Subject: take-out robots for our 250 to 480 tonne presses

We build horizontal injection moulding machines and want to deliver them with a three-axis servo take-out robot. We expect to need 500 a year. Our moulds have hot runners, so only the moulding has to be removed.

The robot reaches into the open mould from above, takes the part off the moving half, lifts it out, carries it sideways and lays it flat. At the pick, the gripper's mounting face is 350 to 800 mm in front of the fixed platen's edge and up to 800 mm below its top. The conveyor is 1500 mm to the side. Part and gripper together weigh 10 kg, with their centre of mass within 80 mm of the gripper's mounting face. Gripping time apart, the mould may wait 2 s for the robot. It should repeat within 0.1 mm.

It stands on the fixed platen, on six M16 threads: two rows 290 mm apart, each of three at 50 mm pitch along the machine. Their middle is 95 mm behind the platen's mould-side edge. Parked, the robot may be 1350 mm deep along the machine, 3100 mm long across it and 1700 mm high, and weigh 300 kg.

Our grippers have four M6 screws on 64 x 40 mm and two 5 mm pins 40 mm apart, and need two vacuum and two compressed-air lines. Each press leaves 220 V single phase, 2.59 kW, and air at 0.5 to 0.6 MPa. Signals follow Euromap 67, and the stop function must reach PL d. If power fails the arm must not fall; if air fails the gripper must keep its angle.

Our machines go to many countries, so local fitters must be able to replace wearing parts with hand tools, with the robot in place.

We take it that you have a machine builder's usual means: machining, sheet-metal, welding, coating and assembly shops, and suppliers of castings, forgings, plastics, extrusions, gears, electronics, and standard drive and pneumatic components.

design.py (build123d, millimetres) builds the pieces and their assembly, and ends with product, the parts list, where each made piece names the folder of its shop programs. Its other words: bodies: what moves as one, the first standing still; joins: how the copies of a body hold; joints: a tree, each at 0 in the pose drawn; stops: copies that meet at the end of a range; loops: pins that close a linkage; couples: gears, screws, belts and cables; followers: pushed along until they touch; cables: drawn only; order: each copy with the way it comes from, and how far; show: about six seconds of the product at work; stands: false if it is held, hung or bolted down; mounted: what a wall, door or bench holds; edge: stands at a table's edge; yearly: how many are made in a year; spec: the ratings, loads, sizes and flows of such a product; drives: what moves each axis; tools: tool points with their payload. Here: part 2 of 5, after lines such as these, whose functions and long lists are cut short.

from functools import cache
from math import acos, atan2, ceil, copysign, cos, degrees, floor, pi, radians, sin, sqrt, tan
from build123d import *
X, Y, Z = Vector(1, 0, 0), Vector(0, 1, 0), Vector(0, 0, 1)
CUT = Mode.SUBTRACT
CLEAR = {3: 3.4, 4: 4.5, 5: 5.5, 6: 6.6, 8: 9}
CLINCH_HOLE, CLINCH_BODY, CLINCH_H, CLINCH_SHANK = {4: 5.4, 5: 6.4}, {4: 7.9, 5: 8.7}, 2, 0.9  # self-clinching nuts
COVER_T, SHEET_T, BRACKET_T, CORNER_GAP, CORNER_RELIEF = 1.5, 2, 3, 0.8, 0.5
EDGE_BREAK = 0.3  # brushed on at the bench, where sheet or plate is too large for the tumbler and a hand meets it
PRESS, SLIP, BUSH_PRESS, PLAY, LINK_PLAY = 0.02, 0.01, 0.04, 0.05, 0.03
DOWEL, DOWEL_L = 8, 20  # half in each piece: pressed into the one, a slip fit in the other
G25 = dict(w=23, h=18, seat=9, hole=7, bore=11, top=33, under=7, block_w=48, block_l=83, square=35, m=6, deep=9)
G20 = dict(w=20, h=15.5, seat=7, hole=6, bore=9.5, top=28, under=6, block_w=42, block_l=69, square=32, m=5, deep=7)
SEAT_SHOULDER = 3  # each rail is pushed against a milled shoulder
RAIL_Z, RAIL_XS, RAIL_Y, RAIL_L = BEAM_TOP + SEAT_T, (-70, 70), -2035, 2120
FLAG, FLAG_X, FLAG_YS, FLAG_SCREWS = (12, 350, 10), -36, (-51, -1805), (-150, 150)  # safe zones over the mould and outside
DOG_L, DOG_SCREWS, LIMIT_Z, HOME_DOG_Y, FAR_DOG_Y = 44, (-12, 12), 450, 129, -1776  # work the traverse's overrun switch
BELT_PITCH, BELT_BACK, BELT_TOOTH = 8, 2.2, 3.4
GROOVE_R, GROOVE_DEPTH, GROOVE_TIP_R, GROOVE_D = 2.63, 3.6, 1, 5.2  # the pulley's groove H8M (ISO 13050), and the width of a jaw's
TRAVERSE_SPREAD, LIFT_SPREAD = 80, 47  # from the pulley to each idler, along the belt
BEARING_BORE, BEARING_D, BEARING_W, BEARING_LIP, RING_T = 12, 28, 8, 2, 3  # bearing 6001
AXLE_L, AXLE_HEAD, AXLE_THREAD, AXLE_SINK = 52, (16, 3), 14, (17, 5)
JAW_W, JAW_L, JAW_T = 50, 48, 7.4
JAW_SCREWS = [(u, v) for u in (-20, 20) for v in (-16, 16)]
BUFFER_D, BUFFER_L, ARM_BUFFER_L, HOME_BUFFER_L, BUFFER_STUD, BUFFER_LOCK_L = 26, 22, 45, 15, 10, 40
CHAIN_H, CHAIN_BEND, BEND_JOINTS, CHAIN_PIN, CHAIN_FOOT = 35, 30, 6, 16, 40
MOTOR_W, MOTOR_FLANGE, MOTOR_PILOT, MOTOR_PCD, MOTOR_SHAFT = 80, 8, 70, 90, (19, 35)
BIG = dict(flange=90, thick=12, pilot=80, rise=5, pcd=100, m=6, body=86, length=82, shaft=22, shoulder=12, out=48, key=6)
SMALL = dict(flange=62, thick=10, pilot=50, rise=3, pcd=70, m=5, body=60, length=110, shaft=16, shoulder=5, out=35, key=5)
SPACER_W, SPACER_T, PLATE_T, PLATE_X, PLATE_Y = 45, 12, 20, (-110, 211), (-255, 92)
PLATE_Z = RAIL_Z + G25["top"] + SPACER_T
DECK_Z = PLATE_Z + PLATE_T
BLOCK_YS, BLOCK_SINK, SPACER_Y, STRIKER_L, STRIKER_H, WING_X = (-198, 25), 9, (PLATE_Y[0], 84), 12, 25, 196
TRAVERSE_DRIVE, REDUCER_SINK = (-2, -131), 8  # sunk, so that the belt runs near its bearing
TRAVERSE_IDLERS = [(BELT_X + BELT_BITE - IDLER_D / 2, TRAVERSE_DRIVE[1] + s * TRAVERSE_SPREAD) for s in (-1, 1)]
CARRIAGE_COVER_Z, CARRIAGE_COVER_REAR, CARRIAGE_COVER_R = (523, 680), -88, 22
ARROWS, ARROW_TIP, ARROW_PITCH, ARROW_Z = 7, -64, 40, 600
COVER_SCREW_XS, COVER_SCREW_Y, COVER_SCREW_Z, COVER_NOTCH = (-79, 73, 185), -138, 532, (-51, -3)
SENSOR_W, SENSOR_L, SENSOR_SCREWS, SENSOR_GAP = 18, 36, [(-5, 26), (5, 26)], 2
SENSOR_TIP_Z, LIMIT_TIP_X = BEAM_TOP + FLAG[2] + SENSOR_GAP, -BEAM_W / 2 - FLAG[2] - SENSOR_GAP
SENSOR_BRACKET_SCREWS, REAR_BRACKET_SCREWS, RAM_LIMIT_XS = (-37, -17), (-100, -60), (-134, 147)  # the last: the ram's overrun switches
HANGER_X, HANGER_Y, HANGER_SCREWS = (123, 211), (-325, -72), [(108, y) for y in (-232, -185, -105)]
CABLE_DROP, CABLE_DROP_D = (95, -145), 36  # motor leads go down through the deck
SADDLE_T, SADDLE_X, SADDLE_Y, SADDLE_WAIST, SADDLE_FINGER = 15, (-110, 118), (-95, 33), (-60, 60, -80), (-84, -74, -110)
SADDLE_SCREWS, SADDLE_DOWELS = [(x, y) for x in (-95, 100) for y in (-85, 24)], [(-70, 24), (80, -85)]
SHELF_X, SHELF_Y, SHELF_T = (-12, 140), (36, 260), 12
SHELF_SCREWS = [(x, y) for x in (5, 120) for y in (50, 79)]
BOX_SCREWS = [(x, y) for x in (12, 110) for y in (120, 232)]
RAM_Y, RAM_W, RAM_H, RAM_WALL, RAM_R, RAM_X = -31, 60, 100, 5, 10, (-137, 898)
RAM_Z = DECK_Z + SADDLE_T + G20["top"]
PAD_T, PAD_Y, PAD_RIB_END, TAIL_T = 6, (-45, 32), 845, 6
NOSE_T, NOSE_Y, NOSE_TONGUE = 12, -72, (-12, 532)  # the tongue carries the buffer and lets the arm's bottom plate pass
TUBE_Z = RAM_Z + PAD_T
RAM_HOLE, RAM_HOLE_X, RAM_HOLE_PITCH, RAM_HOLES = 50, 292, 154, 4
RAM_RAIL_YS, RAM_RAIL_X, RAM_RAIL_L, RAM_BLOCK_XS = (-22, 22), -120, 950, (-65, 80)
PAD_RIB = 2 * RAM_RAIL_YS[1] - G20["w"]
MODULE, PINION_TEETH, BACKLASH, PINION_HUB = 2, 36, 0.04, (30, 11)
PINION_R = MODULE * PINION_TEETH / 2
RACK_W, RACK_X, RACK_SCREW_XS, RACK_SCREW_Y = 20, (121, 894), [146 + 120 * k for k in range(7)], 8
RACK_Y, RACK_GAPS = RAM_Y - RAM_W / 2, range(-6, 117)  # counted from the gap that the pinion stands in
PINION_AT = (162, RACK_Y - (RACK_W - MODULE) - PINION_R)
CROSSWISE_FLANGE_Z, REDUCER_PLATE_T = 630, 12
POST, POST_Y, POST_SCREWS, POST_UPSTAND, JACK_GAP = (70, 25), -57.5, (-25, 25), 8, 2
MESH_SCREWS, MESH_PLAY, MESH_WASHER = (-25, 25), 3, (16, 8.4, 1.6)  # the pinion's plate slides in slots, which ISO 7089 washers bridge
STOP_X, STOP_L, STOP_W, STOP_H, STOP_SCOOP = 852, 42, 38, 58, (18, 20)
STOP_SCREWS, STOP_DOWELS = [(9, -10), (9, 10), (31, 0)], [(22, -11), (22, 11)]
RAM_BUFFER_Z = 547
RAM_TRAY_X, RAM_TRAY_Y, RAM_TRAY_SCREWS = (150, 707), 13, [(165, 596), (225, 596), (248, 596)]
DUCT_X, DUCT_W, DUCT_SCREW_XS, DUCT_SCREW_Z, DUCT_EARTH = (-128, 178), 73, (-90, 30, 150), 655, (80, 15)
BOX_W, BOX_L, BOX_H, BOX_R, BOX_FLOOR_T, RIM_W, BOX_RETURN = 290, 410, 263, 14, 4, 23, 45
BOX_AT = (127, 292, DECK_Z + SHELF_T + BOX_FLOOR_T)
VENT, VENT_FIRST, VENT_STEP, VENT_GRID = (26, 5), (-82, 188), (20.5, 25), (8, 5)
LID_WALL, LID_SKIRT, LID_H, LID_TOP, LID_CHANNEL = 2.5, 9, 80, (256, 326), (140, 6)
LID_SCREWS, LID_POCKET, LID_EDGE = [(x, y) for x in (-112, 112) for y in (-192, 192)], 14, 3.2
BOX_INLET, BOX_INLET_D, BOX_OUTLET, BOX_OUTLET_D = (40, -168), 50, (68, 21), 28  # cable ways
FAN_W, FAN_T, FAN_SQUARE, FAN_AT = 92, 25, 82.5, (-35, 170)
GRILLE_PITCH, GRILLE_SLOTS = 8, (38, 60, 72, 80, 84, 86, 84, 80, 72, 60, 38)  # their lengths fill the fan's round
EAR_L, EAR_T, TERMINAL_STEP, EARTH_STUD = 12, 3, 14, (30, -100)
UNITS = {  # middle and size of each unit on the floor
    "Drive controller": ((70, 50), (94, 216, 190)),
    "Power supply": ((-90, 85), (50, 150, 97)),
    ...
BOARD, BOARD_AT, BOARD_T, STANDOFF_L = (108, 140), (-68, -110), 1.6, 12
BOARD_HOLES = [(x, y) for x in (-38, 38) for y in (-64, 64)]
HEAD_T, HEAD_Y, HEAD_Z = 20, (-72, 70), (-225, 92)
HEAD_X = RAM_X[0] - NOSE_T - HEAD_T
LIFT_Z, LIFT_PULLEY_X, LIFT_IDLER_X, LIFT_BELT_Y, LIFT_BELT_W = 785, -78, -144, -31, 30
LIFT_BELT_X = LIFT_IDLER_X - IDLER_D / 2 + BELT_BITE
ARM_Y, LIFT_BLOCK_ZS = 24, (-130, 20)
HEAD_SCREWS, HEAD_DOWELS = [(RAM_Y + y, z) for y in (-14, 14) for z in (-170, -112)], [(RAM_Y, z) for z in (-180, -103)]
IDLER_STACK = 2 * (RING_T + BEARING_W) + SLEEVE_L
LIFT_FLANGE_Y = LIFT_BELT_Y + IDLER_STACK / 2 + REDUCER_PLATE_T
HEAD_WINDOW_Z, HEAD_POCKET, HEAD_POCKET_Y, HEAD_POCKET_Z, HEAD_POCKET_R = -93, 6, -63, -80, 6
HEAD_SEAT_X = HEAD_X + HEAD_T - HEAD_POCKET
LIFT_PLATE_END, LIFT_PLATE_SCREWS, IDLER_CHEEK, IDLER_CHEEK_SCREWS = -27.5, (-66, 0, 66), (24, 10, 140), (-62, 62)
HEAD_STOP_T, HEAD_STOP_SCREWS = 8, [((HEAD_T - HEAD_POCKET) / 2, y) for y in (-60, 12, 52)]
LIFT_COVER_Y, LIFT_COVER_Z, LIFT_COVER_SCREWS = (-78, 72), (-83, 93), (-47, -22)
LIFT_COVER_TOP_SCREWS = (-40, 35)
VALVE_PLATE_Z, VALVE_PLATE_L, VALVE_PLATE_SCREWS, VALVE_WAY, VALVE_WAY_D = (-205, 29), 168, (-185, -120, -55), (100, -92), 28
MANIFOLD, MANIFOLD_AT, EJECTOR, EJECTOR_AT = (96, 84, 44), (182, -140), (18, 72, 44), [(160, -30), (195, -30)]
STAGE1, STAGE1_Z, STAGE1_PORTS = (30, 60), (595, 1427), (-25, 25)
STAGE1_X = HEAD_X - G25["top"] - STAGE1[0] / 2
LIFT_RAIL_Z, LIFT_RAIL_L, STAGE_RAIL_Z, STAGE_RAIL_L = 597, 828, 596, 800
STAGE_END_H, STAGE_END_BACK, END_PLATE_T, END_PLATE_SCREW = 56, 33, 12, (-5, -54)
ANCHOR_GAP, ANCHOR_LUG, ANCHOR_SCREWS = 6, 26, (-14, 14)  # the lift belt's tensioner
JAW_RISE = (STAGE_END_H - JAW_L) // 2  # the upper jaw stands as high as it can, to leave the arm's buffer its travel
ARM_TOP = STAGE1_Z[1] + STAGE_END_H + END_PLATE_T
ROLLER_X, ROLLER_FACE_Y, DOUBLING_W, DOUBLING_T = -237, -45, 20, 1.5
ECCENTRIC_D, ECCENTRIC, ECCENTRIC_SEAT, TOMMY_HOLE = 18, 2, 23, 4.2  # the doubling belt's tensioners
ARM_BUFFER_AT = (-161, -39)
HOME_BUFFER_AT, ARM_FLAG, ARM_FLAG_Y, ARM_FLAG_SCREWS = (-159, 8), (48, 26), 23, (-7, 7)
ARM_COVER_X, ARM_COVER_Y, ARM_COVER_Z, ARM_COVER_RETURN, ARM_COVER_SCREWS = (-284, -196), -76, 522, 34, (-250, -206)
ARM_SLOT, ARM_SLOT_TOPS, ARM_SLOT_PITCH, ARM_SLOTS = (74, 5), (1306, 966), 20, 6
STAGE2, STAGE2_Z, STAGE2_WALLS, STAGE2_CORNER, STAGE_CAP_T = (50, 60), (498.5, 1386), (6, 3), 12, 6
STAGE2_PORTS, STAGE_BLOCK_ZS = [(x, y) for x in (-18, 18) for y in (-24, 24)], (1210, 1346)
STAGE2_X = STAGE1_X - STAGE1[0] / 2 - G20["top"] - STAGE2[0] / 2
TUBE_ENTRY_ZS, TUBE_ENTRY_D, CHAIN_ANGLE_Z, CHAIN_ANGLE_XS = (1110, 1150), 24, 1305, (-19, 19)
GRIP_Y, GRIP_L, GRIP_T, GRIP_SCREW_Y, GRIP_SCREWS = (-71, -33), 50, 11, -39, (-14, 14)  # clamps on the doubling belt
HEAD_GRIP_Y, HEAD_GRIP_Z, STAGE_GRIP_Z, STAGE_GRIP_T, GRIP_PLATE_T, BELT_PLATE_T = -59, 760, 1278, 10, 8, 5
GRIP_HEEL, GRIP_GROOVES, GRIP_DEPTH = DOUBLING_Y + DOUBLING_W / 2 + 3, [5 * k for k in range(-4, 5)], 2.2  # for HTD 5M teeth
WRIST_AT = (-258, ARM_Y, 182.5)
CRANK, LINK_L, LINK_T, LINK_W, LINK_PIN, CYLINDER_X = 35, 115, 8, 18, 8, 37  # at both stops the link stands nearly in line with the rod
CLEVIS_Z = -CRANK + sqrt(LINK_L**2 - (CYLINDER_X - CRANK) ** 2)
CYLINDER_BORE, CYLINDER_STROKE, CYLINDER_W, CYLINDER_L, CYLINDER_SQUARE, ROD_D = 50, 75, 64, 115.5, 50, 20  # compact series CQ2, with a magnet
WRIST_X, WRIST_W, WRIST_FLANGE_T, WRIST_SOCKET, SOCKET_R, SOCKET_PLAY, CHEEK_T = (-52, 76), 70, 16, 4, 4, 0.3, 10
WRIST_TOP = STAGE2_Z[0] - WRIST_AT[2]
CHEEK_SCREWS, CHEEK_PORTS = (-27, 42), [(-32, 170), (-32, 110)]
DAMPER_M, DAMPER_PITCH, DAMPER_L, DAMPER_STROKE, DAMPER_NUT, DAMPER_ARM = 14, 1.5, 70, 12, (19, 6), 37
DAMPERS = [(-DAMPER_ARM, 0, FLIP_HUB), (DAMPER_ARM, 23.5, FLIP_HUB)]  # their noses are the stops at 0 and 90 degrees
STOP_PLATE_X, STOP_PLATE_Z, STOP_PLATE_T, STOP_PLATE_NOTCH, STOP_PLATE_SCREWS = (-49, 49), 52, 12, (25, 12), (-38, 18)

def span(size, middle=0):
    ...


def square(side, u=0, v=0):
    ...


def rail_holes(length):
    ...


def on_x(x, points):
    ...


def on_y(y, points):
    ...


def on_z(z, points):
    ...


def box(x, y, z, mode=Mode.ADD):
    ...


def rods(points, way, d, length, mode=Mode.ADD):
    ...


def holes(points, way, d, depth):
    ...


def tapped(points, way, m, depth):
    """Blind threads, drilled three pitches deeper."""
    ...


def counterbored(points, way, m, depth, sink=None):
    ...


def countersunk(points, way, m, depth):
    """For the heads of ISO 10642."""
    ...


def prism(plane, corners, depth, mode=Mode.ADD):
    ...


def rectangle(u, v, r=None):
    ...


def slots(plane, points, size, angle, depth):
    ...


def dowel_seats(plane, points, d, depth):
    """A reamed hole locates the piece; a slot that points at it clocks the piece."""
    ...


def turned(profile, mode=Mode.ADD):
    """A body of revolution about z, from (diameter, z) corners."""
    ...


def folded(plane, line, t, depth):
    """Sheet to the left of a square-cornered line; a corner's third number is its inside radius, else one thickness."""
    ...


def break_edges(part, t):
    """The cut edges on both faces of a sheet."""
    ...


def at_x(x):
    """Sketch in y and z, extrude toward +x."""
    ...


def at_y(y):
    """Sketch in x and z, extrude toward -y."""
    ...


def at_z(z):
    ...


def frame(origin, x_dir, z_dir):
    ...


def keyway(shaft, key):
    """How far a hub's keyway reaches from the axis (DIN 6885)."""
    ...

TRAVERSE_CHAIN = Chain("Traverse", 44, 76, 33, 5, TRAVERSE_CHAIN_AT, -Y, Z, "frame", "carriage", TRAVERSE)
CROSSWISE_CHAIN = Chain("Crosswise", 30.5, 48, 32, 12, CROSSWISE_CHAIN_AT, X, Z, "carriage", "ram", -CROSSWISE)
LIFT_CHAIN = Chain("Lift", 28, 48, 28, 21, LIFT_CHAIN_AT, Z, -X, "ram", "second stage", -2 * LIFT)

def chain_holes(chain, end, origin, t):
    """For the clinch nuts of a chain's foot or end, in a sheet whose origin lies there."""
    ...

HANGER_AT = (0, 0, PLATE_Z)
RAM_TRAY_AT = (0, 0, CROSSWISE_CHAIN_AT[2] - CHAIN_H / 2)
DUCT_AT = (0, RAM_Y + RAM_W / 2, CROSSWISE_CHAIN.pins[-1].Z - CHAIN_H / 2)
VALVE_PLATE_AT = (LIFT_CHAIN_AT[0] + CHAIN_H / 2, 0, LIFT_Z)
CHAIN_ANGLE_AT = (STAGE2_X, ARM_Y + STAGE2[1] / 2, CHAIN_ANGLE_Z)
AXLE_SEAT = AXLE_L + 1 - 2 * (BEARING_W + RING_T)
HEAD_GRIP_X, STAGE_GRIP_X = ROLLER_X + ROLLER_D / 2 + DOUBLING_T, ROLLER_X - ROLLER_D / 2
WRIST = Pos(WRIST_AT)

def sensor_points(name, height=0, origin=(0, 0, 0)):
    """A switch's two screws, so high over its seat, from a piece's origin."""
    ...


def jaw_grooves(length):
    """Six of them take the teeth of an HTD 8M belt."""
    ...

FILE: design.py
@cache
def make_axle():
    (head_d, head_l), d = AXLE_HEAD, BEARING_BORE
    with BuildPart() as part:
        turned([(0, -head_l), (head_d, -head_l), (head_d, 0), (d, 0), (d, AXLE_L - 0.5), (d - 1, AXLE_L), (0, AXLE_L)])
        tapped([(0, 0, AXLE_L)], -Z, 5, AXLE_THREAD)
    return part.part


@cache
def make_eccentric_bush():
    """A tommy bar turns it to tension the doubling belt; a set screw locks it."""
    with BuildPart() as part:
        rods([(0, 0, 0)], Z, ECCENTRIC_D - LINK_PLAY, AXLE_SEAT)
        holes([(ECCENTRIC, 0, 0)], Z, BEARING_BORE, AXLE_SEAT)
        holes([(-ECCENTRIC_D / 2, 0, (AXLE_SEAT + ECCENTRIC_SEAT) / 2)], X, TOMMY_HOLE, ECCENTRIC_D / 2)
    return part.part


# ======== Carriage
def bolt_square(pcd, u=0, v=0):
    return square(pcd / sqrt(2), u, v)


BLOCK_SCREWS = [p for x in RAIL_XS for y in BLOCK_YS for p in square(G25["square"], x, y)]
RAM_BLOCK_SCREWS = [p for x in RAM_BLOCK_XS for y in RAM_RAIL_YS for p in square(G20["square"], x, RAM_Y + y)]
POST_POINTS = [(PINION_AT[0] + x, PINION_AT[1] + POST_Y) for x in POST_SCREWS]
REDUCER_POCKET = rectangle(*[span(BIG["flange"] + 2, middle) for middle in TRAVERSE_DRIVE], 5)


@cache
def make_carriage_plate(brushed=True):
    (x0, x1), (y0, y1), (gap0, gap1), t = PLATE_X, PLATE_Y, span(RAM_W, RAM_Y), PLATE_T
    edge = COVER_SCREW_Z - PLATE_Z
    with BuildPart() as part:
        prism(at_z(0), [(x0, y0), (x1, y0), (x1, gap0), (SADDLE_X[1], gap0, 10), (SADDLE_X[1], gap1, 10), (WING_X, gap1), (WING_X, y1), (x0, y1)], t)
        if brushed:
            break_edges(part, t)
        holes([(*TRAVERSE_DRIVE, t)], -Z, BIG["pilot"], t)
        prism(at_z(t - REDUCER_SINK), REDUCER_POCKET, REDUCER_SINK, CUT)
        holes([(*CABLE_DROP, t)], -Z, CABLE_DROP_D, t)
        holes(on_z(t, TRAVERSE_IDLERS), -Z, BEARING_BORE, t)
        counterbored(on_z(t, BLOCK_SCREWS), -Z, 6, t, BLOCK_SINK)
        counterbored(on_z(0, bolt_square(BIG["pcd"], *TRAVERSE_DRIVE)), Z, 6, t - REDUCER_SINK)
        counterbored(on_z(0, POST_POINTS), Z, 8, t)
        holes(on_z(t, SADDLE_SCREWS), -Z, 8, t)
        holes(on_z(t, SADDLE_DOWELS), -Z, DOWEL - PRESS, t)
        holes(on_z(t, SHELF_SCREWS + HANGER_SCREWS), -Z, 6, t)
        tapped([(x, y0, edge) for x in COVER_SCREW_XS] + [(x, y0, t / 2) for x in SENSOR_BRACKET_SCREWS], Y, 4, 10)
        tapped([(x0, COVER_SCREW_Y, edge)], X, 4, 10)
        tapped([(x1, COVER_SCREW_Y, edge)], -X, 4, 10)
        tapped([(x, y1, t / 2) for x in REAR_BRACKET_SCREWS], -Y, 4, 10)
        tapped(sensor_points("ram slow", origin=(0, 0, PLATE_Z)), -X, 3, 8)
        tapped(sensor_points("ram out", origin=(0, 0, PLATE_Z)), -Z, 3, 8)
    return part.part


@cache
def make_block_spacer():
    """The lugs at its ends meet the beam's buffers with their whole face."""
    (y0, y1), across = SPACER_Y, span(SPACER_W)
    with BuildPart() as part:
        box(across, SPACER_Y, (SPACER_T - STRIKER_H, SPACER_T))
        box(across, (y0 + STRIKER_L, y1 - STRIKER_L), (SPACER_T - STRIKER_H, 0), CUT)
        holes([(u, v, SPACER_T) for y in BLOCK_YS for u, v in square(G25["square"], 0, y)], -Z, CLEAR[6], SPACER_T)
    return part.part


@cache
def make_carriage_cover(brushed=True):
    t, r, top = COVER_T, CARRIAGE_COVER_R, CARRIAGE_COVER_Z[1] - CARRIAGE_COVER_Z[0]
    x0, x1, y0, y1 = PLATE_X[0] - t, PLATE_X[1] + t, PLATE_Y[0] - t, CARRIAGE_COVER_REAR
    screw, arrow = COVER_SCREW_Z - CARRIAGE_COVER_Z[0], ARROW_Z - CARRIAGE_COVER_Z[0]
    with BuildPart() as part:
        folded(at_y(y1), [(x1, 0), (x1, top), (x0, top, r), (x0, 0)], t, y1 - y0 - 2 * t - CORNER_RELIEF)
        folded(at_x(x0 + r + t + CORNER_RELIEF), [(y1, top), (y0, top), (y0, 0)], t, x1 - x0 - r - 3 * t - 2 * CORNER_RELIEF)
        prism(at_y(y0 + t), [(x0, 0), (x1, 0), (x1, top - 3 * t), (x0, top - 3 * t, r - 2)], t)
        for (x, y), half, left, right in ((TRAVERSE_DRIVE, MOTOR_W / 2 + 4, 0, 18), (PINION_AT, SMALL["flange"] / 2 + 4, 22, 0)):  # wider where the leads pass
            prism(at_z(top - t), rectangle((x - half - left, x + half + right), (y - half, y1 + 10), 4), t, CUT)
        for k in range(ARROWS):
            tip = ARROW_TIP + k * ARROW_PITCH
            prism(at_y(y0 + t), [(tip + u, arrow + v) for u, v in ((0, 0), (-17, 12), (-18, 10.5), (-9, 0), (-18, -10.5), (-17, -12))], t, CUT)
        prism(at_y(y0 + t), rectangle(COVER_NOTCH, (-10, 27), 3), t, CUT)
        slots(at_y(y0 + t), [(x, screw) for x in COVER_SCREW_XS], (10, CLEAR[4]), 0, t)
        holes([(x0, COVER_SCREW_Y, screw)], X, CLEAR[4], x1 - x0)
        if brushed:
            break_edges(part, t)
    return part.part


@cache
def make_sensor_bracket():
    middle = PLATE_Z + PLATE_T / 2 - SENSOR_TIP_Z
    with BuildPart() as part:
        prism(at_y(0), rectangle((COVER_NOTCH[0] + 3, COVER_NOTCH[1] - 3), (6, middle + 10), 2), BRACKET_T)
        slots(at_y(0), [(x, middle) for x in SENSOR_BRACKET_SCREWS], (11, CLEAR[4]), 90, BRACKET_T)
        holes([(FLAG_X + u, 0, v) for u, v in SENSOR_SCREWS], -Y, 3, BRACKET_T)
    return part.part


@cache
def make_rear_bracket():
    # Carries the mould zone's switch over the beam and the overrun switch beside it
    origin, right, left, low = (0, PLATE_Y[1], 0), FLAG_X + 12, LIMIT_TIP_X - SENSOR_L, SENSOR_TIP_Z + SENSOR_L / 2
    with BuildPart() as part:
        prism(at_y(BRACKET_T), [(right, low, 2), (right, DECK_Z - 2, 2), (left, DECK_Z - 2, 2), (left, LIMIT_Z - 10, 2), (left + 20, LIMIT_Z - 10, 2), (left + 20, low, 6)], BRACKET_T)
        holes([(x, 0, PLATE_Z + PLATE_T / 2) for x in REAR_BRACKET_SCREWS], Y, CLEAR[4], BRACKET_T)
        holes(sensor_points("mould", origin=origin) + sensor_points("traverse limit", origin=origin), -Y, 3, BRACKET_T)
    return part.part


@cache
def make_chain_hanger():
    """Hangs under the carriage, tows the traverse chain and guides its cables."""
    (x0, x1), (y0, y1), t = HANGER_X, HANGER_Y, BRACKET_T
    low = TRAVERSE_CHAIN.pins[-1].Z - CHAIN_H / 2 - t - PLATE_Z
    with BuildPart() as part:
        folded(at_y(y1), [(x0 - 26, -t), (x0, -t), (x0, low), (x1, low), (x1, -3)], t, y1 - y0)
        box((x0 - 26, x0 + t), (y0, PLATE_Y[0] + 5), (-15, 0), CUT)
        box((x1 - t, x1), (y0, y1 - 40), (-15, 0), CUT)
        prism(at_x(x0), rectangle(span(44, CABLE_DROP[1]), (low + 12, 10), 4), t, CUT)  # the motors' leads come in here
        box((x0 - 26, x0), span(44, CABLE_DROP[1]), (-10, 0), CUT)
        holes(on_z(0, HANGER_SCREWS), -Z, CLEAR[6], t)
        chain_holes(TRAVERSE_CHAIN, True, HANGER_AT, t)
    return part.part


@cache
def make_saddle():
    """Its finger carries the switch that reads the ram's nose plate."""
    (x0, x1), (y0, y1), (w0, w1, waist), (neck, side, tip), (f0, f1) = SADDLE_X, SADDLE_Y, SADDLE_WAIST, SADDLE_FINGER, span(SENSOR_W + 6, RAM_LIMIT_XS[0])
    with BuildPart() as part:
        prism(at_z(0), [(x0, y0, 3), (w0, y0, 3), (w0, waist, 10), (w1, waist, 10), (w1, y0, 3), (x1, y0, 3), (x1, y1, 3), (x0, y1, 3),
                        (x0, side, 3), (f0, side, 3), (f0, tip, 3), (f1, tip, 3), (f1, neck, 3), (x0, neck, 3)], SADDLE_T)
        counterbored(on_z(0, RAM_BLOCK_SCREWS), Z, 5, SADDLE_T)
        holes(on_z(0, SADDLE_SCREWS), Z, CLEAR[8], SADDLE_T)
        dowel_seats(at_z(0), SADDLE_DOWELS, DOWEL, SADDLE_T)
        holes(on_z(0, TRAVERSE_IDLERS[1:]), Z, AXLE_HEAD[0] + 4, SADDLE_T)
        tapped(sensor_points("ram in", origin=(0, 0, DECK_Z)), -Z, 3, 8)
    return part.part


POST_H = CROSSWISE_FLANGE_Z - REDUCER_PLATE_T - DECK_Z


@cache
def make_pinion_post():
    """Screwed to the deck from below; a jack screw in its upstand pushes the pinion into mesh."""
    edge = -POST[1] / 2 - JACK_GAP
    with BuildPart() as part:
        box(span(POST[0]), (edge - POST_UPSTAND, POST[1] / 2), (0, POST_H + REDUCER_PLATE_T))
        box(span(POST[0]), (edge, POST[1] / 2), (POST_H, POST_H + REDUCER_PLATE_T), CUT)
        tapped([(x, 0, 0) for x in POST_SCREWS], Z, 8, 20)
        tapped([(x, 0, POST_H) for x in MESH_SCREWS], -Z, 8, 20)
        holes([(0, edge - POST_UPSTAND, POST_H + REDUCER_PLATE_T / 2)], Y, 6, POST_UPSTAND)
    return part.part


@cache
def make_pinion_plate():
    t = REDUCER_PLATE_T
    with BuildPart() as part:
        prism(at_z(-t), rectangle(span(POST[0]), (POST_Y - POST[1] / 2, POST[0] / 2), 3), t)
        holes([(0, 0, 0)], -Z, SMALL["pilot"], t)
        counterbored(on_z(-t, bolt_square(SMALL["pcd"])), Z, SMALL["m"], t)
        slots(at_z(-t), [(x, POST_Y) for x in MESH_SCREWS], (CLEAR[8] + MESH_PLAY, CLEAR[8]), 90, t)
    return part.part


@cache
def make_pinion():
    base, root, tip, pressure = PINION_R * cos(radians(20)), PINION_R - 1.25 * MODULE, PINION_R + MODULE, radians(20)

    def flank(r, side, tooth):
        roll = acos(base / max(r, base))
        half = (pi * MODULE / 2 - BACKLASH) / (2 * PINION_R) + tan(pressure) - pressure - tan(roll) + roll
        angle = 2 * pi * tooth / PINION_TEETH + side * half
        return r * cos(angle), r * sin(angle)

    radii = [base + (tip - base) * k / 5 for k in range(6)]
    with BuildPart() as part:
        with BuildSketch(at_z(-PINION_HUB[1])):
            with BuildLine():
                for k in range(PINION_TEETH):
                    Polyline(flank(base, 1, k - 1), flank(root, 1, k - 1), flank(root, -1, k), flank(base, -1, k))
                    Spline(*[flank(r, -1, k) for r in radii])
                    RadiusArc(flank(tip, -1, k), flank(tip, 1, k), -tip)
                    Spline(*[flank(r, 1, k) for r in radii])
            make_face()
        extrude(amount=-RACK_W)
        rods([(0, 0, 0)], -Z, *PINION_HUB)
        holes([(0, 0, 0)], -Z, SMALL["shaft"], PINION_HUB[1] + RACK_W)
        box((0, keyway(SMALL["shaft"], SMALL["key"])), span(SMALL["key"]), (-PINION_HUB[1] - RACK_W, 0), CUT)
    return part.part


# ======== Control box
BOX_POINTS = [(x - BOX_AT[0], y - BOX_AT[1]) for x, y in BOX_SCREWS]
UNIT_SCREWS = {name: [(x + u, y + v) for u in (span(w - 16) if w > 60 else (0,)) for v in span(l + EAR_L)] for name, ((x, y), (w, l, _)) in UNITS.items()}
STANDOFFS = [(BOARD_AT[0] + x, BOARD_AT[1] + y) for x, y in BOARD_HOLES]


@cache
def make_box_shelf():
    with BuildPart() as part:
        prism(at_z(0), rectangle(SHELF_X, SHELF_Y, 4), SHELF_T)
        counterbored(on_z(SHELF_T, SHELF_SCREWS), -Z, 6, SHELF_T)
        holes(on_z(SHELF_T, BOX_SCREWS), -Z, 6, SHELF_T)
        holes([(BOX_AT[0] + x, BOX_AT[1] + y, SHELF_T) for x, y in UNIT_SCREWS["Safety relay"]], -Z, CLEAR[6], SHELF_T)  # room for these screws' tips
    return part.part


@cache
def make_box_floor(brushed=True):
    t = BOX_FLOOR_T
    with BuildPart() as part:
        prism(at_z(-t), rectangle(span(BOX_W), span(BOX_L), BOX_R + SHEET_T), t)
        holes(on_z(0, BOX_POINTS), -Z, CLEAR[6], t)
        holes([(*BOX_INLET, 0)], -Z, BOX_INLET_D, t)
        holes(on_z(0, [p for points in UNIT_SCREWS.values() for p in points]), -Z, 4, t)
        holes(on_z(0, STANDOFFS), -Z, 4.2, t)
        holes([(*EARTH_STUD, 0)], -Z, 5, t)
        if brushed:
            break_edges(part, t)
    return part.part


@cache
def make_box_wall(brushed=True):
    (x0, x1), (y0, y1), t = span(BOX_W), span(BOX_L), SHEET_T
    vents = [(VENT_FIRST[0] + i * VENT_STEP[0], VENT_FIRST[1] - k * VENT_STEP[1]) for i in range(VENT_GRID[0]) for k in range(VENT_GRID[1])]
    with BuildPart() as part:
        folded(at_z(0), [(x0 + BOX_RETURN, y0), (x1, y0, BOX_R), (x1, y1, BOX_R), (x0 + BOX_RETURN, y1)], t, BOX_H)
        slots(at_y(y0 + t), vents, VENT, -45, t)
        for row, length in enumerate(GRILLE_SLOTS, -(len(GRILLE_SLOTS) // 2)):
            slots(at_y(y1), [(FAN_AT[0], FAN_AT[1] + row * GRILLE_PITCH)], (length, VENT[1]), 0, t)
        holes(on_y(y1, square(FAN_SQUARE, *FAN_AT)), -Y, CLEAR[4], t)
        holes(on_y(y0, [BOX_OUTLET]), Y, BOX_OUTLET_D, t)
        holes([(x - BOX_AT[0], y0, z - BOX_AT[2]) for x, z in RAM_TRAY_SCREWS], Y, CLINCH_HOLE[5], t)
        if brushed:
            break_edges(part, t)
    return part.part


@cache
def make_box_end():
    x0, (y0, y1) = -BOX_W / 2, span(BOX_L)
    with BuildPart() as part:
        folded(at_z(0), [(x0 + BOX_RETURN, y1), (x0, y1, BOX_R), (x0, y0, BOX_R), (x0 + BOX_RETURN, y0)], SHEET_T, BOX_H)
    return part.part


@cache
def make_box_rim():
    w, l, t = BOX_W - 2 * SHEET_T, BOX_L - 2 * SHEET_T, BOX_FLOOR_T
    with BuildPart() as part:
        with BuildSketch():
            RectangleRounded(w, l, BOX_R)
            RectangleRounded(w - 2 * RIM_W + 8, l - 2 * RIM_W + 4, 6, mode=CUT)
        extrude(amount=-t)
        holes(on_z(0, LID_SCREWS), -Z, 4, t)
    return part.part


def lid_body(wall):
    """The lid's outside, or with a wall the tool that it is formed over: skirt, ledge, hood, top channel and screw pockets."""
    out = LID_WALL - wall
    w, l, r, top = BOX_W + 1 + 2 * out, BOX_L + 1 + 2 * out, BOX_R + SHEET_T + out, LID_H - 0.85 * wall
    skirt, less_w, less_l = LID_SKIRT + 20 * bool(wall), 1.65 * wall, 1.25 * wall  # an even wall on the hood's slopes
    sections = []
    for z, wide, long, radius in ((-skirt, w + skirt / 5, l + skirt / 5, r), (out, w - out / 5, l - out / 5, r),
                                  (out, BOX_W - 3 - less_w, BOX_L - 10 - less_l, r + 2), (top, LID_TOP[0] - less_w, LID_TOP[1] - less_l, r + 6)):
        with BuildSketch(at_z(z)) as section:
            RectangleRounded(wide, long, radius)
        sections.append(section.sketch)
    with BuildPart() as rim:
        loft(sections[:2], ruled=True)
        if not wall:  # the sheet rounds the edges of its tool
            fillet(rim.faces().sort_by(Axis.Z)[-1].edges(), LID_EDGE)
    with BuildPart() as part:
        loft(sections[2:], ruled=True)
        fillet(part.faces().sort_by(Axis.Z)[-1].edges(), 14 - wall)
        half, deep = LID_CHANNEL[0] / 2 + 0.4 * wall, LID_CHANNEL[1]
        prism(at_y(BOX_L / 2), [(-half - 12, top + 2), (-half, top - deep), (half, top - deep), (half + 12, top + 2)], BOX_L, CUT)
        if not wall:
            fillet([edge for edge in part.edges(Select.NEW) if abs(edge.center().X) < 1], LID_EDGE)
        with BuildSketch(at_z(out)) as pockets, Locations(*[(x, y + copysign(LID_POCKET, y)) for x, y in LID_SCREWS]):
            SlotCenterToCenter(2 * LID_POCKET, LID_POCKET + 1.7 * wall, rotation=90)
        extrude(pockets.sketch, amount=LID_H / 2, taper=-5, mode=CUT)
        if not wall:
            fillet([edge for edge in part.edges(Select.NEW) if edge.center().Z > out + 0.1], LID_EDGE)
        add(rim.part)
    return part.part


@cache
def make_box_lid():
    with BuildPart() as part:
        add(lid_body(0))
        add(lid_body(LID_WALL), mode=CUT)
        holes(on_z(0, LID_SCREWS), Z, CLEAR[4], LID_WALL)
    return part.part


@cache
def make_relay_board():
    with BuildPart() as part:
        box(span(BOARD[0]), span(BOARD[1]), (0, BOARD_T))
        holes(on_z(0, BOARD_HOLES), Z, 3.2, BOARD_T)
    return part.part


@cache
def make_ram_tray(brushed=True):
    """Carries the crosswise chain's lower run."""
    (x0, x1), y1, t, level = RAM_TRAY_X, BOX_AT[1] - BOX_L / 2, SHEET_T, RAM_TRAY_AT[2]
    with BuildPart() as part:
        folded(at_x(x0), [(RAM_TRAY_Y, 22), (RAM_TRAY_Y, -t), (y1, -t), (y1, 45)], t, x1 - x0)
        holes([(x, y1, z - level) for x, z in RAM_TRAY_SCREWS], -Y, CLEAR[5], t)
        holes([(BOX_AT[0] + BOX_OUTLET[0], y1, BOX_AT[2] + BOX_OUTLET[1] - level)], -Y, BOX_OUTLET_D, t)
        chain_holes(CROSSWISE_CHAIN, False, RAM_TRAY_AT, t)
        if brushed:
            break_edges(part, t)
    return part.part


# ======== Ram
STOP_POINTS, STOP_DOWEL_POINTS = [[(STOP_X + x, y) for x, y in points] for points in (STOP_SCREWS, STOP_DOWELS)]
RAM_RAIL_POINTS = [(RAM_RAIL_X + x, y) for y in RAM_RAIL_YS for x in rail_holes(RAM_RAIL_L)]


@cache
def make_ram_tube(brushed=True):
    near = [RAM_HOLE_X + k * RAM_HOLE_PITCH for k in range(RAM_HOLES)]
    with BuildPart() as part:
        with BuildSketch(at_x(RAM_X[0])), Locations((0, RAM_H / 2)):
            RectangleRounded(RAM_W, RAM_H, RAM_R)
            RectangleRounded(RAM_W - 2 * RAM_WALL, RAM_H - 2 * RAM_WALL, RAM_R - RAM_WALL, mode=CUT)
        extrude(amount=RAM_X[1] - RAM_X[0])
        holes([(x, -RAM_W / 2, RAM_H / 2) for x in near], Y, RAM_HOLE, RAM_WALL)
        holes([(x - RAM_HOLE_PITCH / 2, RAM_W / 2, RAM_H / 2) for x in near], -Y, RAM_HOLE, RAM_WALL)  # staggered in the far wall
        if brushed:
            chamfer([edge for edge in part.edges().filter_by(GeomType.CIRCLE) if abs(edge.radius - RAM_HOLE / 2) < 0.01], EDGE_BREAK)
        holes([(x, RAM_W / 2, DUCT_SCREW_Z - TUBE_Z) for x in DUCT_SCREW_XS], -Y, 5, RAM_WALL)
        holes(on_z(0, STOP_POINTS), Z, 8, RAM_WALL)
        holes(on_z(0, STOP_DOWEL_POINTS), Z, DOWEL + SLIP, RAM_WALL)
    return part.part


@cache
def make_rail_pad():
    """Milled underneath for the two rails, which lie against its rib; its ledge carries the rack."""
    with BuildPart() as part:
        box(RAM_X, PAD_Y, (0, PAD_T))
        box((RAM_X[0], PAD_RIB_END), span(PAD_RIB), (-SEAT_SHOULDER, 0))
        holes(on_z(0, RAM_RAIL_POINTS + [(x, -RAM_W / 2 - RACK_SCREW_Y) for x in RACK_SCREW_XS]), Z, 5, PAD_T)
        holes(on_z(0, STOP_POINTS), Z, 8, PAD_T)
        holes(on_z(0, STOP_DOWEL_POINTS), Z, DOWEL + SLIP, PAD_T)
        chamfer([edge for edge in part.edges().filter_by(Axis.X) if abs(edge.center().Y) > PAD_RIB], EDGE_BREAK)
    return part.part


NOSE_OUTLINE = [(y - RAM_Y, z - RAM_Z, r) for y, z, r in ((NOSE_Y, NOSE_TONGUE[1], 2), (*NOSE_TONGUE, 2), (NOSE_TONGUE[0], RAM_Z - 4, 5), (RAM_Y + PAD_Y[1], RAM_Z - 4, 2),
                                                          (RAM_Y + PAD_Y[1], TUBE_Z + RAM_H, 2), (NOSE_Y, TUBE_Z + RAM_H, 2))]


@cache
def make_nose_plate():
    """Faced and reamed square to the rails once it is welded; its two dowels set the arm plumb."""
    threads_at, dowels_at = [[(-NOSE_T, y - RAM_Y, LIFT_Z + z - RAM_Z) for y, z in points] for points in (HEAD_SCREWS, HEAD_DOWELS)]
    with BuildPart() as part:
        prism(at_x(-NOSE_T), NOSE_OUTLINE, NOSE_T)
        holes([*threads_at, (-NOSE_T, 0, RAM_BUFFER_Z - RAM_Z)], X, 8, NOSE_T)
        holes(dowels_at, X, DOWEL - PRESS, NOSE_T)
    return part.part


@cache
def make_tail_plate():
    with BuildPart() as part:
        prism(at_x(0), rectangle(span(2 * PAD_Y[1]), (0, PAD_T + RAM_H + 1), 2), TAIL_T)
    return part.part

@cache
def make_rack():
    """Its origin is on its back, behind the gap that the pinion stands in."""
    (x0, x1), step, slope = [x - PINION_AT[0] for x in RACK_X], pi * MODULE, tan(radians(20))
    mouth, bottom, root = step / 4 + MODULE * slope, step / 4 - 1.25 * MODULE * slope, 2.25 * MODULE - RACK_W
    teeth = [p for x in (k * step for k in RACK_GAPS) for p in ((x - mouth, -RACK_W), (x - bottom, root), (x + bottom, root), (x + mouth, -RACK_W))]  # straight teeth
    with BuildPart() as part:
        prism(at_z(0), [(x0, 0), (x0, -RACK_W), *teeth, (x1, -RACK_W), (x1, 0)], RACK_W)
        countersunk([(x - PINION_AT[0], -RACK_SCREW_Y, RACK_W) for x in RACK_SCREW_XS], -Z, 5, RACK_W)
    return part.part


@cache
def make_tail_stop():
    """Two dowels take the buffer's blow; its steel flanks work the ram's two outer switches."""
    (wide, floor_t), (rear, _) = STOP_SCOOP, STOP_SCREWS[2]
    with BuildPart() as part:
        prism(at_y(STOP_W / 2), [(0, 0), (0, -STOP_H), (STOP_L - 6, -STOP_H), (STOP_L, 0)], STOP_W)
        slots(at_z(-STOP_H), [(rear + wide, 0)], (3 * wide, wide), 0, STOP_H - floor_t)
        counterbored(on_z(-STOP_H, STOP_SCREWS[:2]), Z, 8, STOP_H)
        holes([(rear, 0, 0)], -Z, CLEAR[8], floor_t)
        holes(on_z(0, STOP_DOWELS), -Z, DOWEL - PRESS, DOWEL_L / 2 + 2)
        tapped([(0, 0, RAM_BUFFER_Z - RAM_Z)], X, 8, 12)
    return part.part


@cache
def make_ram_duct():
    """Tows the crosswise chain and leads its cables to the arm head."""
    (x0, x1), t, screw = DUCT_X, SHEET_T, DUCT_SCREW_Z - DUCT_AT[2]
    with BuildPart() as part:
        folded(at_x(x0), [(t, screw - 10), (t, -t), (DUCT_W, -t), (DUCT_W, 24)], t, x1 - x0)
        box((x0, x0 + 90), (DUCT_W - 8, DUCT_W), (-t, 24), CUT)
        holes([(x, 0, screw) for x in DUCT_SCREW_XS], Y, CLEAR[5], t)
        holes([(*DUCT_EARTH, 0)], -Z, 5, t)
        chain_holes(CROSSWISE_CHAIN, True, DUCT_AT, t)
    return part.part


# ======== Arm head
LIFT_BLOCK_SCREWS = [p for z in LIFT_BLOCK_ZS for p in square(G25["square"], ARM_Y, z)]
LIFT_PLATE_Y = LIFT_FLANGE_Y - REDUCER_PLATE_T / 2
IDLER_CHEEK_Y = LIFT_BELT_Y - (IDLER_STACK + IDLER_CHEEK[1]) / 2
HEAD_GRIP_SCREWS = [(HEAD_GRIP_Y, HEAD_GRIP_Z - LIFT_Z + z) for z in GRIP_SCREWS]
MANIFOLD_SCREWS = [(MANIFOLD_AT[0] + y, MANIFOLD_AT[1]) for y in span(MANIFOLD[0] - 10)]
EJECTOR_SCREWS = [(y, z + v) for y, z in EJECTOR_AT for v in span(EJECTOR[1] - 10)]


@cache
def make_head_plate(brushed=True):
    """The lift drive is built on the bench and screwed into its pocket; the idlers reach through the window."""
    t, seat, past = HEAD_T, HEAD_T - HEAD_POCKET, HEAD_Z[1] + 10
    with BuildPart() as part:
        box((0, t), HEAD_Y, HEAD_Z)
        prism(at_x(0), rectangle(span(IDLER_STACK, LIFT_BELT_Y), (HEAD_WINDOW_Z, past), 4.5), t, CUT)
        if brushed:
            break_edges(part, t)
        prism(at_x(seat), rectangle((HEAD_POCKET_Y, LIFT_FLANGE_Y), (HEAD_POCKET_Z, past), HEAD_POCKET_R), HEAD_POCKET, CUT)
        counterbored(on_x(0, HEAD_SCREWS), X, 8, t)
        holes(on_x(t, HEAD_DOWELS), -X, DOWEL + SLIP, t)
        holes([(0, LIFT_PLATE_Y, z) for z in LIFT_PLATE_SCREWS], X, CLEAR[6], seat)
        holes([(0, IDLER_CHEEK_Y, z) for z in IDLER_CHEEK_SCREWS], X, CLEAR[5], seat)
        counterbored(on_x(t, LIFT_BLOCK_SCREWS), -X, 6, t)
        holes(on_x(0, HEAD_GRIP_SCREWS), X, 5, seat)
        tapped(sensor_points("arm up", origin=(HEAD_X, 0, LIFT_Z)), -Y, 3, 8)
        tapped(on_z(HEAD_Z[1], HEAD_STOP_SCREWS), -Z, 6, 14)
        tapped([(t / 2, HEAD_Y[1], z) for z in VALVE_PLATE_SCREWS], -Y, 6, 15)
    return part.part


@cache
def make_head_stop():
    """The buffer at the arm's top lands on it."""
    with BuildPart() as part:
        prism(at_z(0), rectangle((0, HEAD_T), HEAD_Y, 2), HEAD_STOP_T)
        holes(on_z(0, HEAD_STOP_SCREWS), Z, CLEAR[6], HEAD_STOP_T)
    return part.part


@cache
def make_lift_plate():
    """Carries the lift's reducer and the heads of both idlers' axles."""
    t, x0, x1 = REDUCER_PLATE_T, HEAD_SEAT_X - LIFT_PULLEY_X, LIFT_PLATE_END - LIFT_PULLEY_X
    low, top = HEAD_POCKET_Z + HEAD_POCKET_R, LIFT_COVER_Z[1] - COVER_T
    axles = [(LIFT_IDLER_X - LIFT_PULLEY_X, 0, z) for z in span(2 * LIFT_SPREAD)]
    with BuildPart() as part:
        prism(at_y(0), [(x0, low), (x1, low), (x1, top, 6), (x0, top)], t)
        holes([(0, 0, 0)], -Y, BIG["pilot"], t)
        counterbored(on_y(-t, bolt_square(BIG["pcd"])), Y, BIG["m"], t)
        holes(axles, -Y, BEARING_BORE, t)
        holes(axles, -Y, *AXLE_SINK)
        tapped([(x0, -t / 2, z) for z in LIFT_PLATE_SCREWS], X, 6, 18)
        tapped([(x1, -t / 2, z) for z in LIFT_COVER_SCREWS], -X, 4, 9)
        tapped([(x, -t / 2, top) for x in LIFT_COVER_TOP_SCREWS], -Z, 4, 9)
    return part.part


@cache
def make_idler_cheek():
    # The axles draw it against the bearings, whatever their stack measures; then it is screwed to the head
    w, t, h = IDLER_CHEEK
    with BuildPart() as part:
        box((0, w), span(t), span(h))
        holes([(LIFT_IDLER_X - HEAD_SEAT_X, t / 2, z) for z in span(2 * LIFT_SPREAD)], -Y, BEARING_BORE, t)
        tapped([(0, 0, z) for z in IDLER_CHEEK_SCREWS], X, 5, 13)
    return part.part


@cache
def make_lift_cover():
    t, r, rear_r, (bottom, top), (y0, y1) = COVER_T, 4, 14, LIFT_COVER_Z, LIFT_COVER_Y
    x0, x1 = HEAD_X + HEAD_T + 0.5 - LIFT_PULLEY_X, LIFT_PLATE_END + COVER_T - LIFT_PULLEY_X
    with BuildPart() as part:
        folded(at_x(x0), [(y1, top - 36), (y1, top, rear_r), (y0, top, r), (y0, bottom)], t, x1 - x0 - r - t)
        folded(at_y(y1 - rear_r - t), [(x1, bottom), (x1, top, r), (x0, top)], t, y1 - y0 - rear_r - r - 2 * t)
        low = top - r - t - 1  # the flanges run on to close the corners
        prism(at_x(x1 - t), [(y0 + t + CORNER_GAP, bottom), (y1, bottom), (y1, low, rear_r - r), (y0 + t + CORNER_GAP, low)], t)
        box((x0, x1), (y0, y0 + t), (bottom, low))
        holes([(x1, LIFT_PLATE_Y, z) for z in LIFT_COVER_SCREWS], -X, CLEAR[4], t)
        holes([(x, LIFT_PLATE_Y, top) for x in LIFT_COVER_TOP_SCREWS], -Z, CLEAR[4], t)
    return part.part


@cache
def make_valve_plate():
    # Carries the lift chain's foot, the valves and the ejectors
    t, (z0, z1), y0, middle = BRACKET_T, VALVE_PLATE_Z, HEAD_Y[1], HEAD_X + HEAD_T / 2 - VALVE_PLATE_AT[0]
    with BuildPart() as part:
        folded(at_z(z0), [(middle - HEAD_T / 2, y0), (t, y0), (t, y0 + VALVE_PLATE_L)], t, z1 - z0)
        box((-30, t), (y0, y0 + 8), (VALVE_PLATE_SCREWS[-1] + 15, z1), CUT)
        holes([(middle, y0, z) for z in VALVE_PLATE_SCREWS], Y, CLEAR[6], t)
        holes(on_x(0, MANIFOLD_SCREWS + EJECTOR_SCREWS), X, CLINCH_HOLE[4], t)
        holes(on_x(0, [VALVE_WAY]), X, VALVE_WAY_D, t)
        chain_holes(LIFT_CHAIN, False, VALVE_PLATE_AT, t)
    return part.part


@cache
def make_head_grip():
    """Holds one strand of the doubling belt still."""
    reach, (y0, y1), neck = HEAD_X - HEAD_GRIP_X, GRIP_Y, LIFT_BELT_Y - IDLER_STACK / 2 - 1
    with BuildPart() as part:
        prism(at_z(-GRIP_L / 2), [(0, y0), (reach, y0), (reach, neck), (12, neck, 6.5), (12, y1), (0, y1)], GRIP_L)
        holes([(0, GRIP_SCREW_Y, z) for z in GRIP_SCREWS], X, 5, 12)
        counterbored([(0, HEAD_GRIP_Y, z) for z in GRIP_SCREWS], X, 5, reach)
    return part.part


def heeled_clamp(t):
    """Its heel bears beside the doubling belt."""
    box((-t, 0), GRIP_Y, span(GRIP_L))
    box((-DOUBLING_T, 0), (GRIP_Y[0], GRIP_HEEL), span(GRIP_L), CUT)
    holes([(0, GRIP_SCREW_Y, z) for z in GRIP_SCREWS], -X, CLEAR[5], t)


def grip_grooves(x, y):
    slots(at_x(x), [(GRIP_HEEL - 21 - y, z) for z in GRIP_GROOVES], (40, 3), 0, GRIP_DEPTH)


@cache
def make_grip_jaw():
    """Lies inside the doubling belt and takes its teeth."""
    with BuildPart() as part:
        heeled_clamp(GRIP_T)
        grip_grooves(-DOUBLING_T - GRIP_DEPTH, 0)
    return part.part


# ======== Telescopic arm; each stage's own origin is the middle of its section
STAGE_END_SCREWS = [(0, y) for y in STAGE1_PORTS]
JAW_SEAT = LIFT_BELT_X - BELT_BACK - JAW_T - STAGE1_X
END_PLATE_FRONT = ARM_COVER_Y + COVER_T - ARM_Y
BUSH_LOCK = (ROLLER_X - ECCENTRIC - ECCENTRIC_D / 2 - 6 - STAGE1_X, ROLLER_FACE_Y + ECCENTRIC_SEAT / 2 - ARM_Y)
ANCHOR_LOCK = (LIFT_BELT_X - BELT_BACK / 2 - STAGE1_X, LIFT_BELT_Y - ARM_Y)
ANCHOR_POINTS = [(ANCHOR_LOCK[0], ANCHOR_LOCK[1] + y) for y in ANCHOR_SCREWS]
STAGE_BLOCK_SCREWS = [p for z in STAGE_BLOCK_ZS for p in square(G20["square"], 0, z)]
STAGE_GRIP_SCREWS = square(G20["square"], 0, STAGE_GRIP_Z)


def first_stage_section():
    """Outline and cells of the extrusion; the web between the cells takes both rails' screws."""
    return rectangle(span(STAGE1[0]), span(STAGE1[1]), 1.5), [rectangle(span(23), span(12.5, y), 2) for y in (-13.25, 13.25)]


def second_stage_section():
    """Thick flanges for the crosswise axis's loads, and solid corners for the end screws; the cell carries the air tubes."""
    (x, y), (inner_x, inner_y) = [size / 2 - STAGE2_CORNER for size in STAGE2], [size / 2 - wall for size, wall in zip(STAGE2, STAGE2_WALLS)]
    quarter = [(inner_x, y), (x, y), (x, inner_y)]
    half = quarter + [(-u, v) for u, v in reversed(quarter)]
    return rectangle(*map(span, STAGE2), 4), [[(s * u, s * v, 1.5) for s in (1, -1) for u, v in half]]


@cache
def make_first_stage():
    length, (outline, cells) = STAGE1_Z[1] - STAGE1_Z[0], first_stage_section()
    with BuildPart() as part:
        prism(at_z(0), outline, length)
        for cell in cells:
            prism(at_z(0), cell, length, CUT)
        tapped(on_z(0, STAGE_END_SCREWS), Z, 6, 20)
        tapped(on_z(length, STAGE_END_SCREWS), -Z, 6, 20)
        tapped([(STAGE1[0] / 2, 0, LIFT_RAIL_Z - STAGE1_Z[0] + z) for z in rail_holes(LIFT_RAIL_L)], -X, 6, 13)
        tapped([(-STAGE1[0] / 2, 0, STAGE_RAIL_Z - STAGE1_Z[0] + z) for z in rail_holes(STAGE_RAIL_L)], X, 5, 11)
    return part.part


@cache
def make_stage_end():
    """Carries a roller of the doubling belt; the same at both ends: the upper one takes the lift belt's jaw, the lower one the flag."""
    x0, bush, face, belt, h = -STAGE1[0] / 2, ROLLER_X - ECCENTRIC - STAGE1_X, ROLLER_FACE_Y - ARM_Y, LIFT_BELT_Y - ARM_Y, STAGE_END_H
    seat, nose, top, tip = face + ECCENTRIC_SEAT, belt - JAW_W / 2 - 1, STAGE_END_BACK, BUSH_LOCK[0]
    with BuildPart() as part:
        prism(at_z(-h / 2), [(tip, face), (JAW_SEAT - 12, face, 6.5), (JAW_SEAT - 12, nose), (JAW_SEAT, nose), (JAW_SEAT, top), (x0 + 9.5, top),
                             (x0 + 9.5, seat, 6.5), (tip, seat)], h)
        holes([(bush, face, 0)], Y, ECCENTRIC_D, ECCENTRIC_SEAT)
        holes([(*BUSH_LOCK, 0)], X, 6, bush - tip)
        holes(on_z(-h / 2, STAGE_END_SCREWS), Z, CLEAR[6], h)
        for z, way in zip(span(h), (Z, -Z)):
            tapped([(*END_PLATE_SCREW, z)], way, 6, 16)
        tapped([(JAW_SEAT, belt + u, v + JAW_RISE) for u, v in JAW_SCREWS if u > 0], -X, 5, 12)
        holes([(JAW_SEAT, belt + u, v + JAW_RISE) for u, v in JAW_SCREWS if u < 0], -X, 5, 20)
        tapped([(JAW_SEAT, ARM_FLAG_Y, z) for z in ARM_FLAG_SCREWS], -X, 4, 9)
    return part.part


def end_plate(top, ear, corners):
    """Clamps a stage end to the profile, and carries the arm cover and, on its ear, a buffer."""
    t, x0 = END_PLATE_T, ARM_COVER_SCREWS[0] - 7 - STAGE1_X
    prism(at_z(0), [(x0, END_PLATE_FRONT), *corners, (x0, STAGE_END_BACK, 3)], t)
    counterbored(on_z(t * top, STAGE_END_SCREWS + [END_PLATE_SCREW]), -Z if top else Z, 6, t)
    tapped([(x - STAGE1_X, END_PLATE_FRONT, t / 2) for x in ARM_COVER_SCREWS], Y, 4, 9)
    holes([(*ear, 0)], Z, 8, t)


@cache
def make_top_plate():
    x, y, r = ARM_BUFFER_AT[0] - STAGE1_X, ARM_BUFFER_AT[1] - ARM_Y, BUFFER_D / 2
    with BuildPart() as part:
        end_plate(True, (x, y), [(x + r, END_PLATE_FRONT, 3), (x + r, y + r, 6), (JAW_SEAT + 12, y + r, 6.5), (JAW_SEAT + 12, STAGE_END_BACK, 3)])
    return part.part


@cache
def make_bottom_plate():
    x, y, r = HOME_BUFFER_AT[0] - STAGE1_X, HOME_BUFFER_AT[1] - ARM_Y, BUFFER_D / 2
    side, near = ANCHOR_LOCK[0] + 9, ANCHOR_LOCK[1] - JAW_W / 2
    with BuildPart() as part:
        end_plate(False, (x, y), [(JAW_SEAT, END_PLATE_FRONT), (JAW_SEAT, near, 6.5), (side, near, 6), (side, y - r, 6.5), (x + r, y - r, 10), (x + r, y + r, 10),
                                  (JAW_SEAT, y + r, 6.5), (JAW_SEAT, STAGE_END_BACK, 3)])
        counterbored(on_z(0, ANCHOR_POINTS), Z, 6, END_PLATE_T)
        holes([(*ANCHOR_LOCK, 0)], Z, 6, END_PLATE_T)
    return part.part


@cache
def make_belt_anchor():
    """The lift belt's lower jaw; two screws in the belt's line pull it down to tension it, and a set screw between them locks it."""
    end = JAW_L / 2 + ANCHOR_LUG
    with BuildPart() as part:
        box(span(JAW_W), (-JAW_L / 2, end), (0, JAW_T))
        box(span(JAW_W), (JAW_L / 2 + 1, end), (-BELT_BACK - BELT_PLATE_T, 0))
        jaw_grooves(LIFT_BELT_W + GROOVE_D)
        holes(on_z(0, JAW_SCREWS), Z, 5, JAW_T)
        tapped([(x, end, -BELT_BACK / 2) for x in ANCHOR_SCREWS], -Y, 6, 20)
    return part.part


@cache
def make_arm_flag():
    with BuildPart() as part:
        prism(at_x(0), rectangle((-7, ARM_FLAG[0] - 7), span(ARM_FLAG[1]), 2), BRACKET_T)
        holes([(0, 0, z) for z in ARM_FLAG_SCREWS], X, CLEAR[4], BRACKET_T)
    return part.part


@cache
def make_belt_plate():
    with BuildPart() as part:
        prism(at_z(0), rectangle(span(JAW_W), span(JAW_L), 2), BELT_PLATE_T)
        holes(on_z(0, JAW_SCREWS), Z, CLEAR[5], BELT_PLATE_T)
    return part.part


END_PLATE_ZS = (STAGE1_Z[0] - STAGE_END_H - END_PLATE_T, ARM_TOP - END_PLATE_T)


@cache
def make_arm_cover(brushed=True):
    (x0, x1), t = [x - ARM_COVER_X[0] for x in ARM_COVER_X], COVER_T
    with BuildPart() as part:
        folded(at_z(0), [(x0, ARM_COVER_RETURN), (x0, 0), (x1, 0)], t, ARM_TOP - ARM_COVER_Z)
        slots(at_y(t), [(x1 / 2, top - k * ARM_SLOT_PITCH - ARM_COVER_Z) for top in ARM_SLOT_TOPS for k in range(ARM_SLOTS)], ARM_SLOT, 47, t)
        holes([(x - ARM_COVER_X[0], 0, z + END_PLATE_T / 2 - ARM_COVER_Z) for x in ARM_COVER_SCREWS for z in END_PLATE_ZS], Y, CLEAR[4], t)
        if brushed:
            break_edges(part, t)
    return part.part


@cache
def make_second_stage():
    (w, l), (z0, z1), (outline, cells) = STAGE2, STAGE2_Z, second_stage_section()
    with BuildPart() as part:
        prism(at_z(0), outline, z1 - z0)
        for cell in cells:
            prism(at_z(0), cell, z1 - z0, CUT)
        tapped(on_z(0, STAGE2_PORTS), Z, 6, 18)
        tapped(on_z(z1 - z0, STAGE2_PORTS), -Z, 6, 12)
        holes([(-w / 2, y, z - z0) for y, z in STAGE_BLOCK_SCREWS + STAGE_GRIP_SCREWS], X, CLEAR[5], w)
        tapped([(x, l / 2, CHAIN_ANGLE_Z - z0) for x in CHAIN_ANGLE_XS], -Y, 5, 8.2)
        holes([(0, l / 2, z - z0) for z in TUBE_ENTRY_ZS], -Y, TUBE_ENTRY_D, l / 2)
    return part.part


@cache
def make_stage_cap():
    with BuildPart() as part:
        prism(at_z(0), second_stage_section()[0], STAGE_CAP_T)
        holes(on_z(0, STAGE2_PORTS), Z, CLEAR[6], STAGE_CAP_T)
    return part.part


@cache
def make_stage_grip():
    """Lies between the second stage's blocks and reaches out to the doubling belt's other strand."""
    with BuildPart() as part:
        box((0, STAGE_GRIP_T), (GRIP_Y[0] - ARM_Y, STAGE2[1] / 2), span(GRIP_L))
        grip_grooves(0, ARM_Y)
        holes(on_x(0, square(G20["square"]) + [(GRIP_SCREW_Y - ARM_Y, z) for z in GRIP_SCREWS]), X, 5, STAGE_GRIP_T)
    return part.part


@cache
def make_grip_plate():
    with BuildPart() as part:
        heeled_clamp(GRIP_PLATE_T)
    return part.part


@cache
def make_chain_angle():
    # Tows the lift chain
    t, pin = BRACKET_T, LIFT_CHAIN.pins[-1] - Vector(CHAIN_ANGLE_AT)
    back = pin.X + CHAIN_H / 2 + t
    with BuildPart() as part:
        folded(at_z(-18), [(-STAGE2[0] / 2, 0), (back, 0), (back, pin.Y + LIFT_CHAIN.width / 2)], t, pin.Z + 3)
        holes([(x, 0, 0) for x in CHAIN_ANGLE_XS], Y, CLEAR[5], t)
        chain_holes(LIFT_CHAIN, True, CHAIN_ANGLE_AT, t)
    return part.part


# ======== Wrist
FLANGE_UNDER = WRIST_TOP - WRIST_FLANGE_T
WRIST_STAGE_SCREWS = [(STAGE2_X - WRIST_AT[0] + x, y) for x, y in STAGE2_PORTS]
SOCKET_END, SOCKET_Y = STAGE2_X - WRIST_AT[0] + STAGE2[0] / 2, span(STAGE2[1] + SOCKET_PLAY)
TUBE_WINDOW = rectangle(span(28, STAGE2_X - WRIST_AT[0]), span(24), 4.5)
CYLINDER_SCREWS = square(CYLINDER_SQUARE, CYLINDER_X)
CHEEK_PLACES = [WRIST * Pos(0, s * (WRIST_W + CHEEK_T) / 2, 0) for s in (-1, 1)]
BUSH_PLACES = [WRIST * frame((0, s * WRIST_W / 2, 0), X, Y * s) for s in (-1, 1)]
FITTING_PLACES = [WRIST * frame((x, s * (WRIST_W / 2 + CHEEK_T), z), X, Y * s) for s in (-1, 1) for x, z in CHEEK_PORTS]
CRANK_AT, CLEVIS_AT = Vector(WRIST_AT) + (CRANK, 0, -CRANK), Vector(WRIST_AT) + (CYLINDER_X, 0, CLEVIS_Z)
DAMPER_PLACES = [WRIST * Pos(at) for at in DAMPERS]
PLUNGER_PLACES = [DAMPER_PLACES[0] * Pos(0, 0, DAMPER_STROKE), DAMPER_PLACES[1]]  # the block holds the first one in
STOP_PLATE_POINTS = [(x, STOP_PLATE_Z + STOP_PLATE_T / 2) for x in STOP_PLATE_SCREWS]
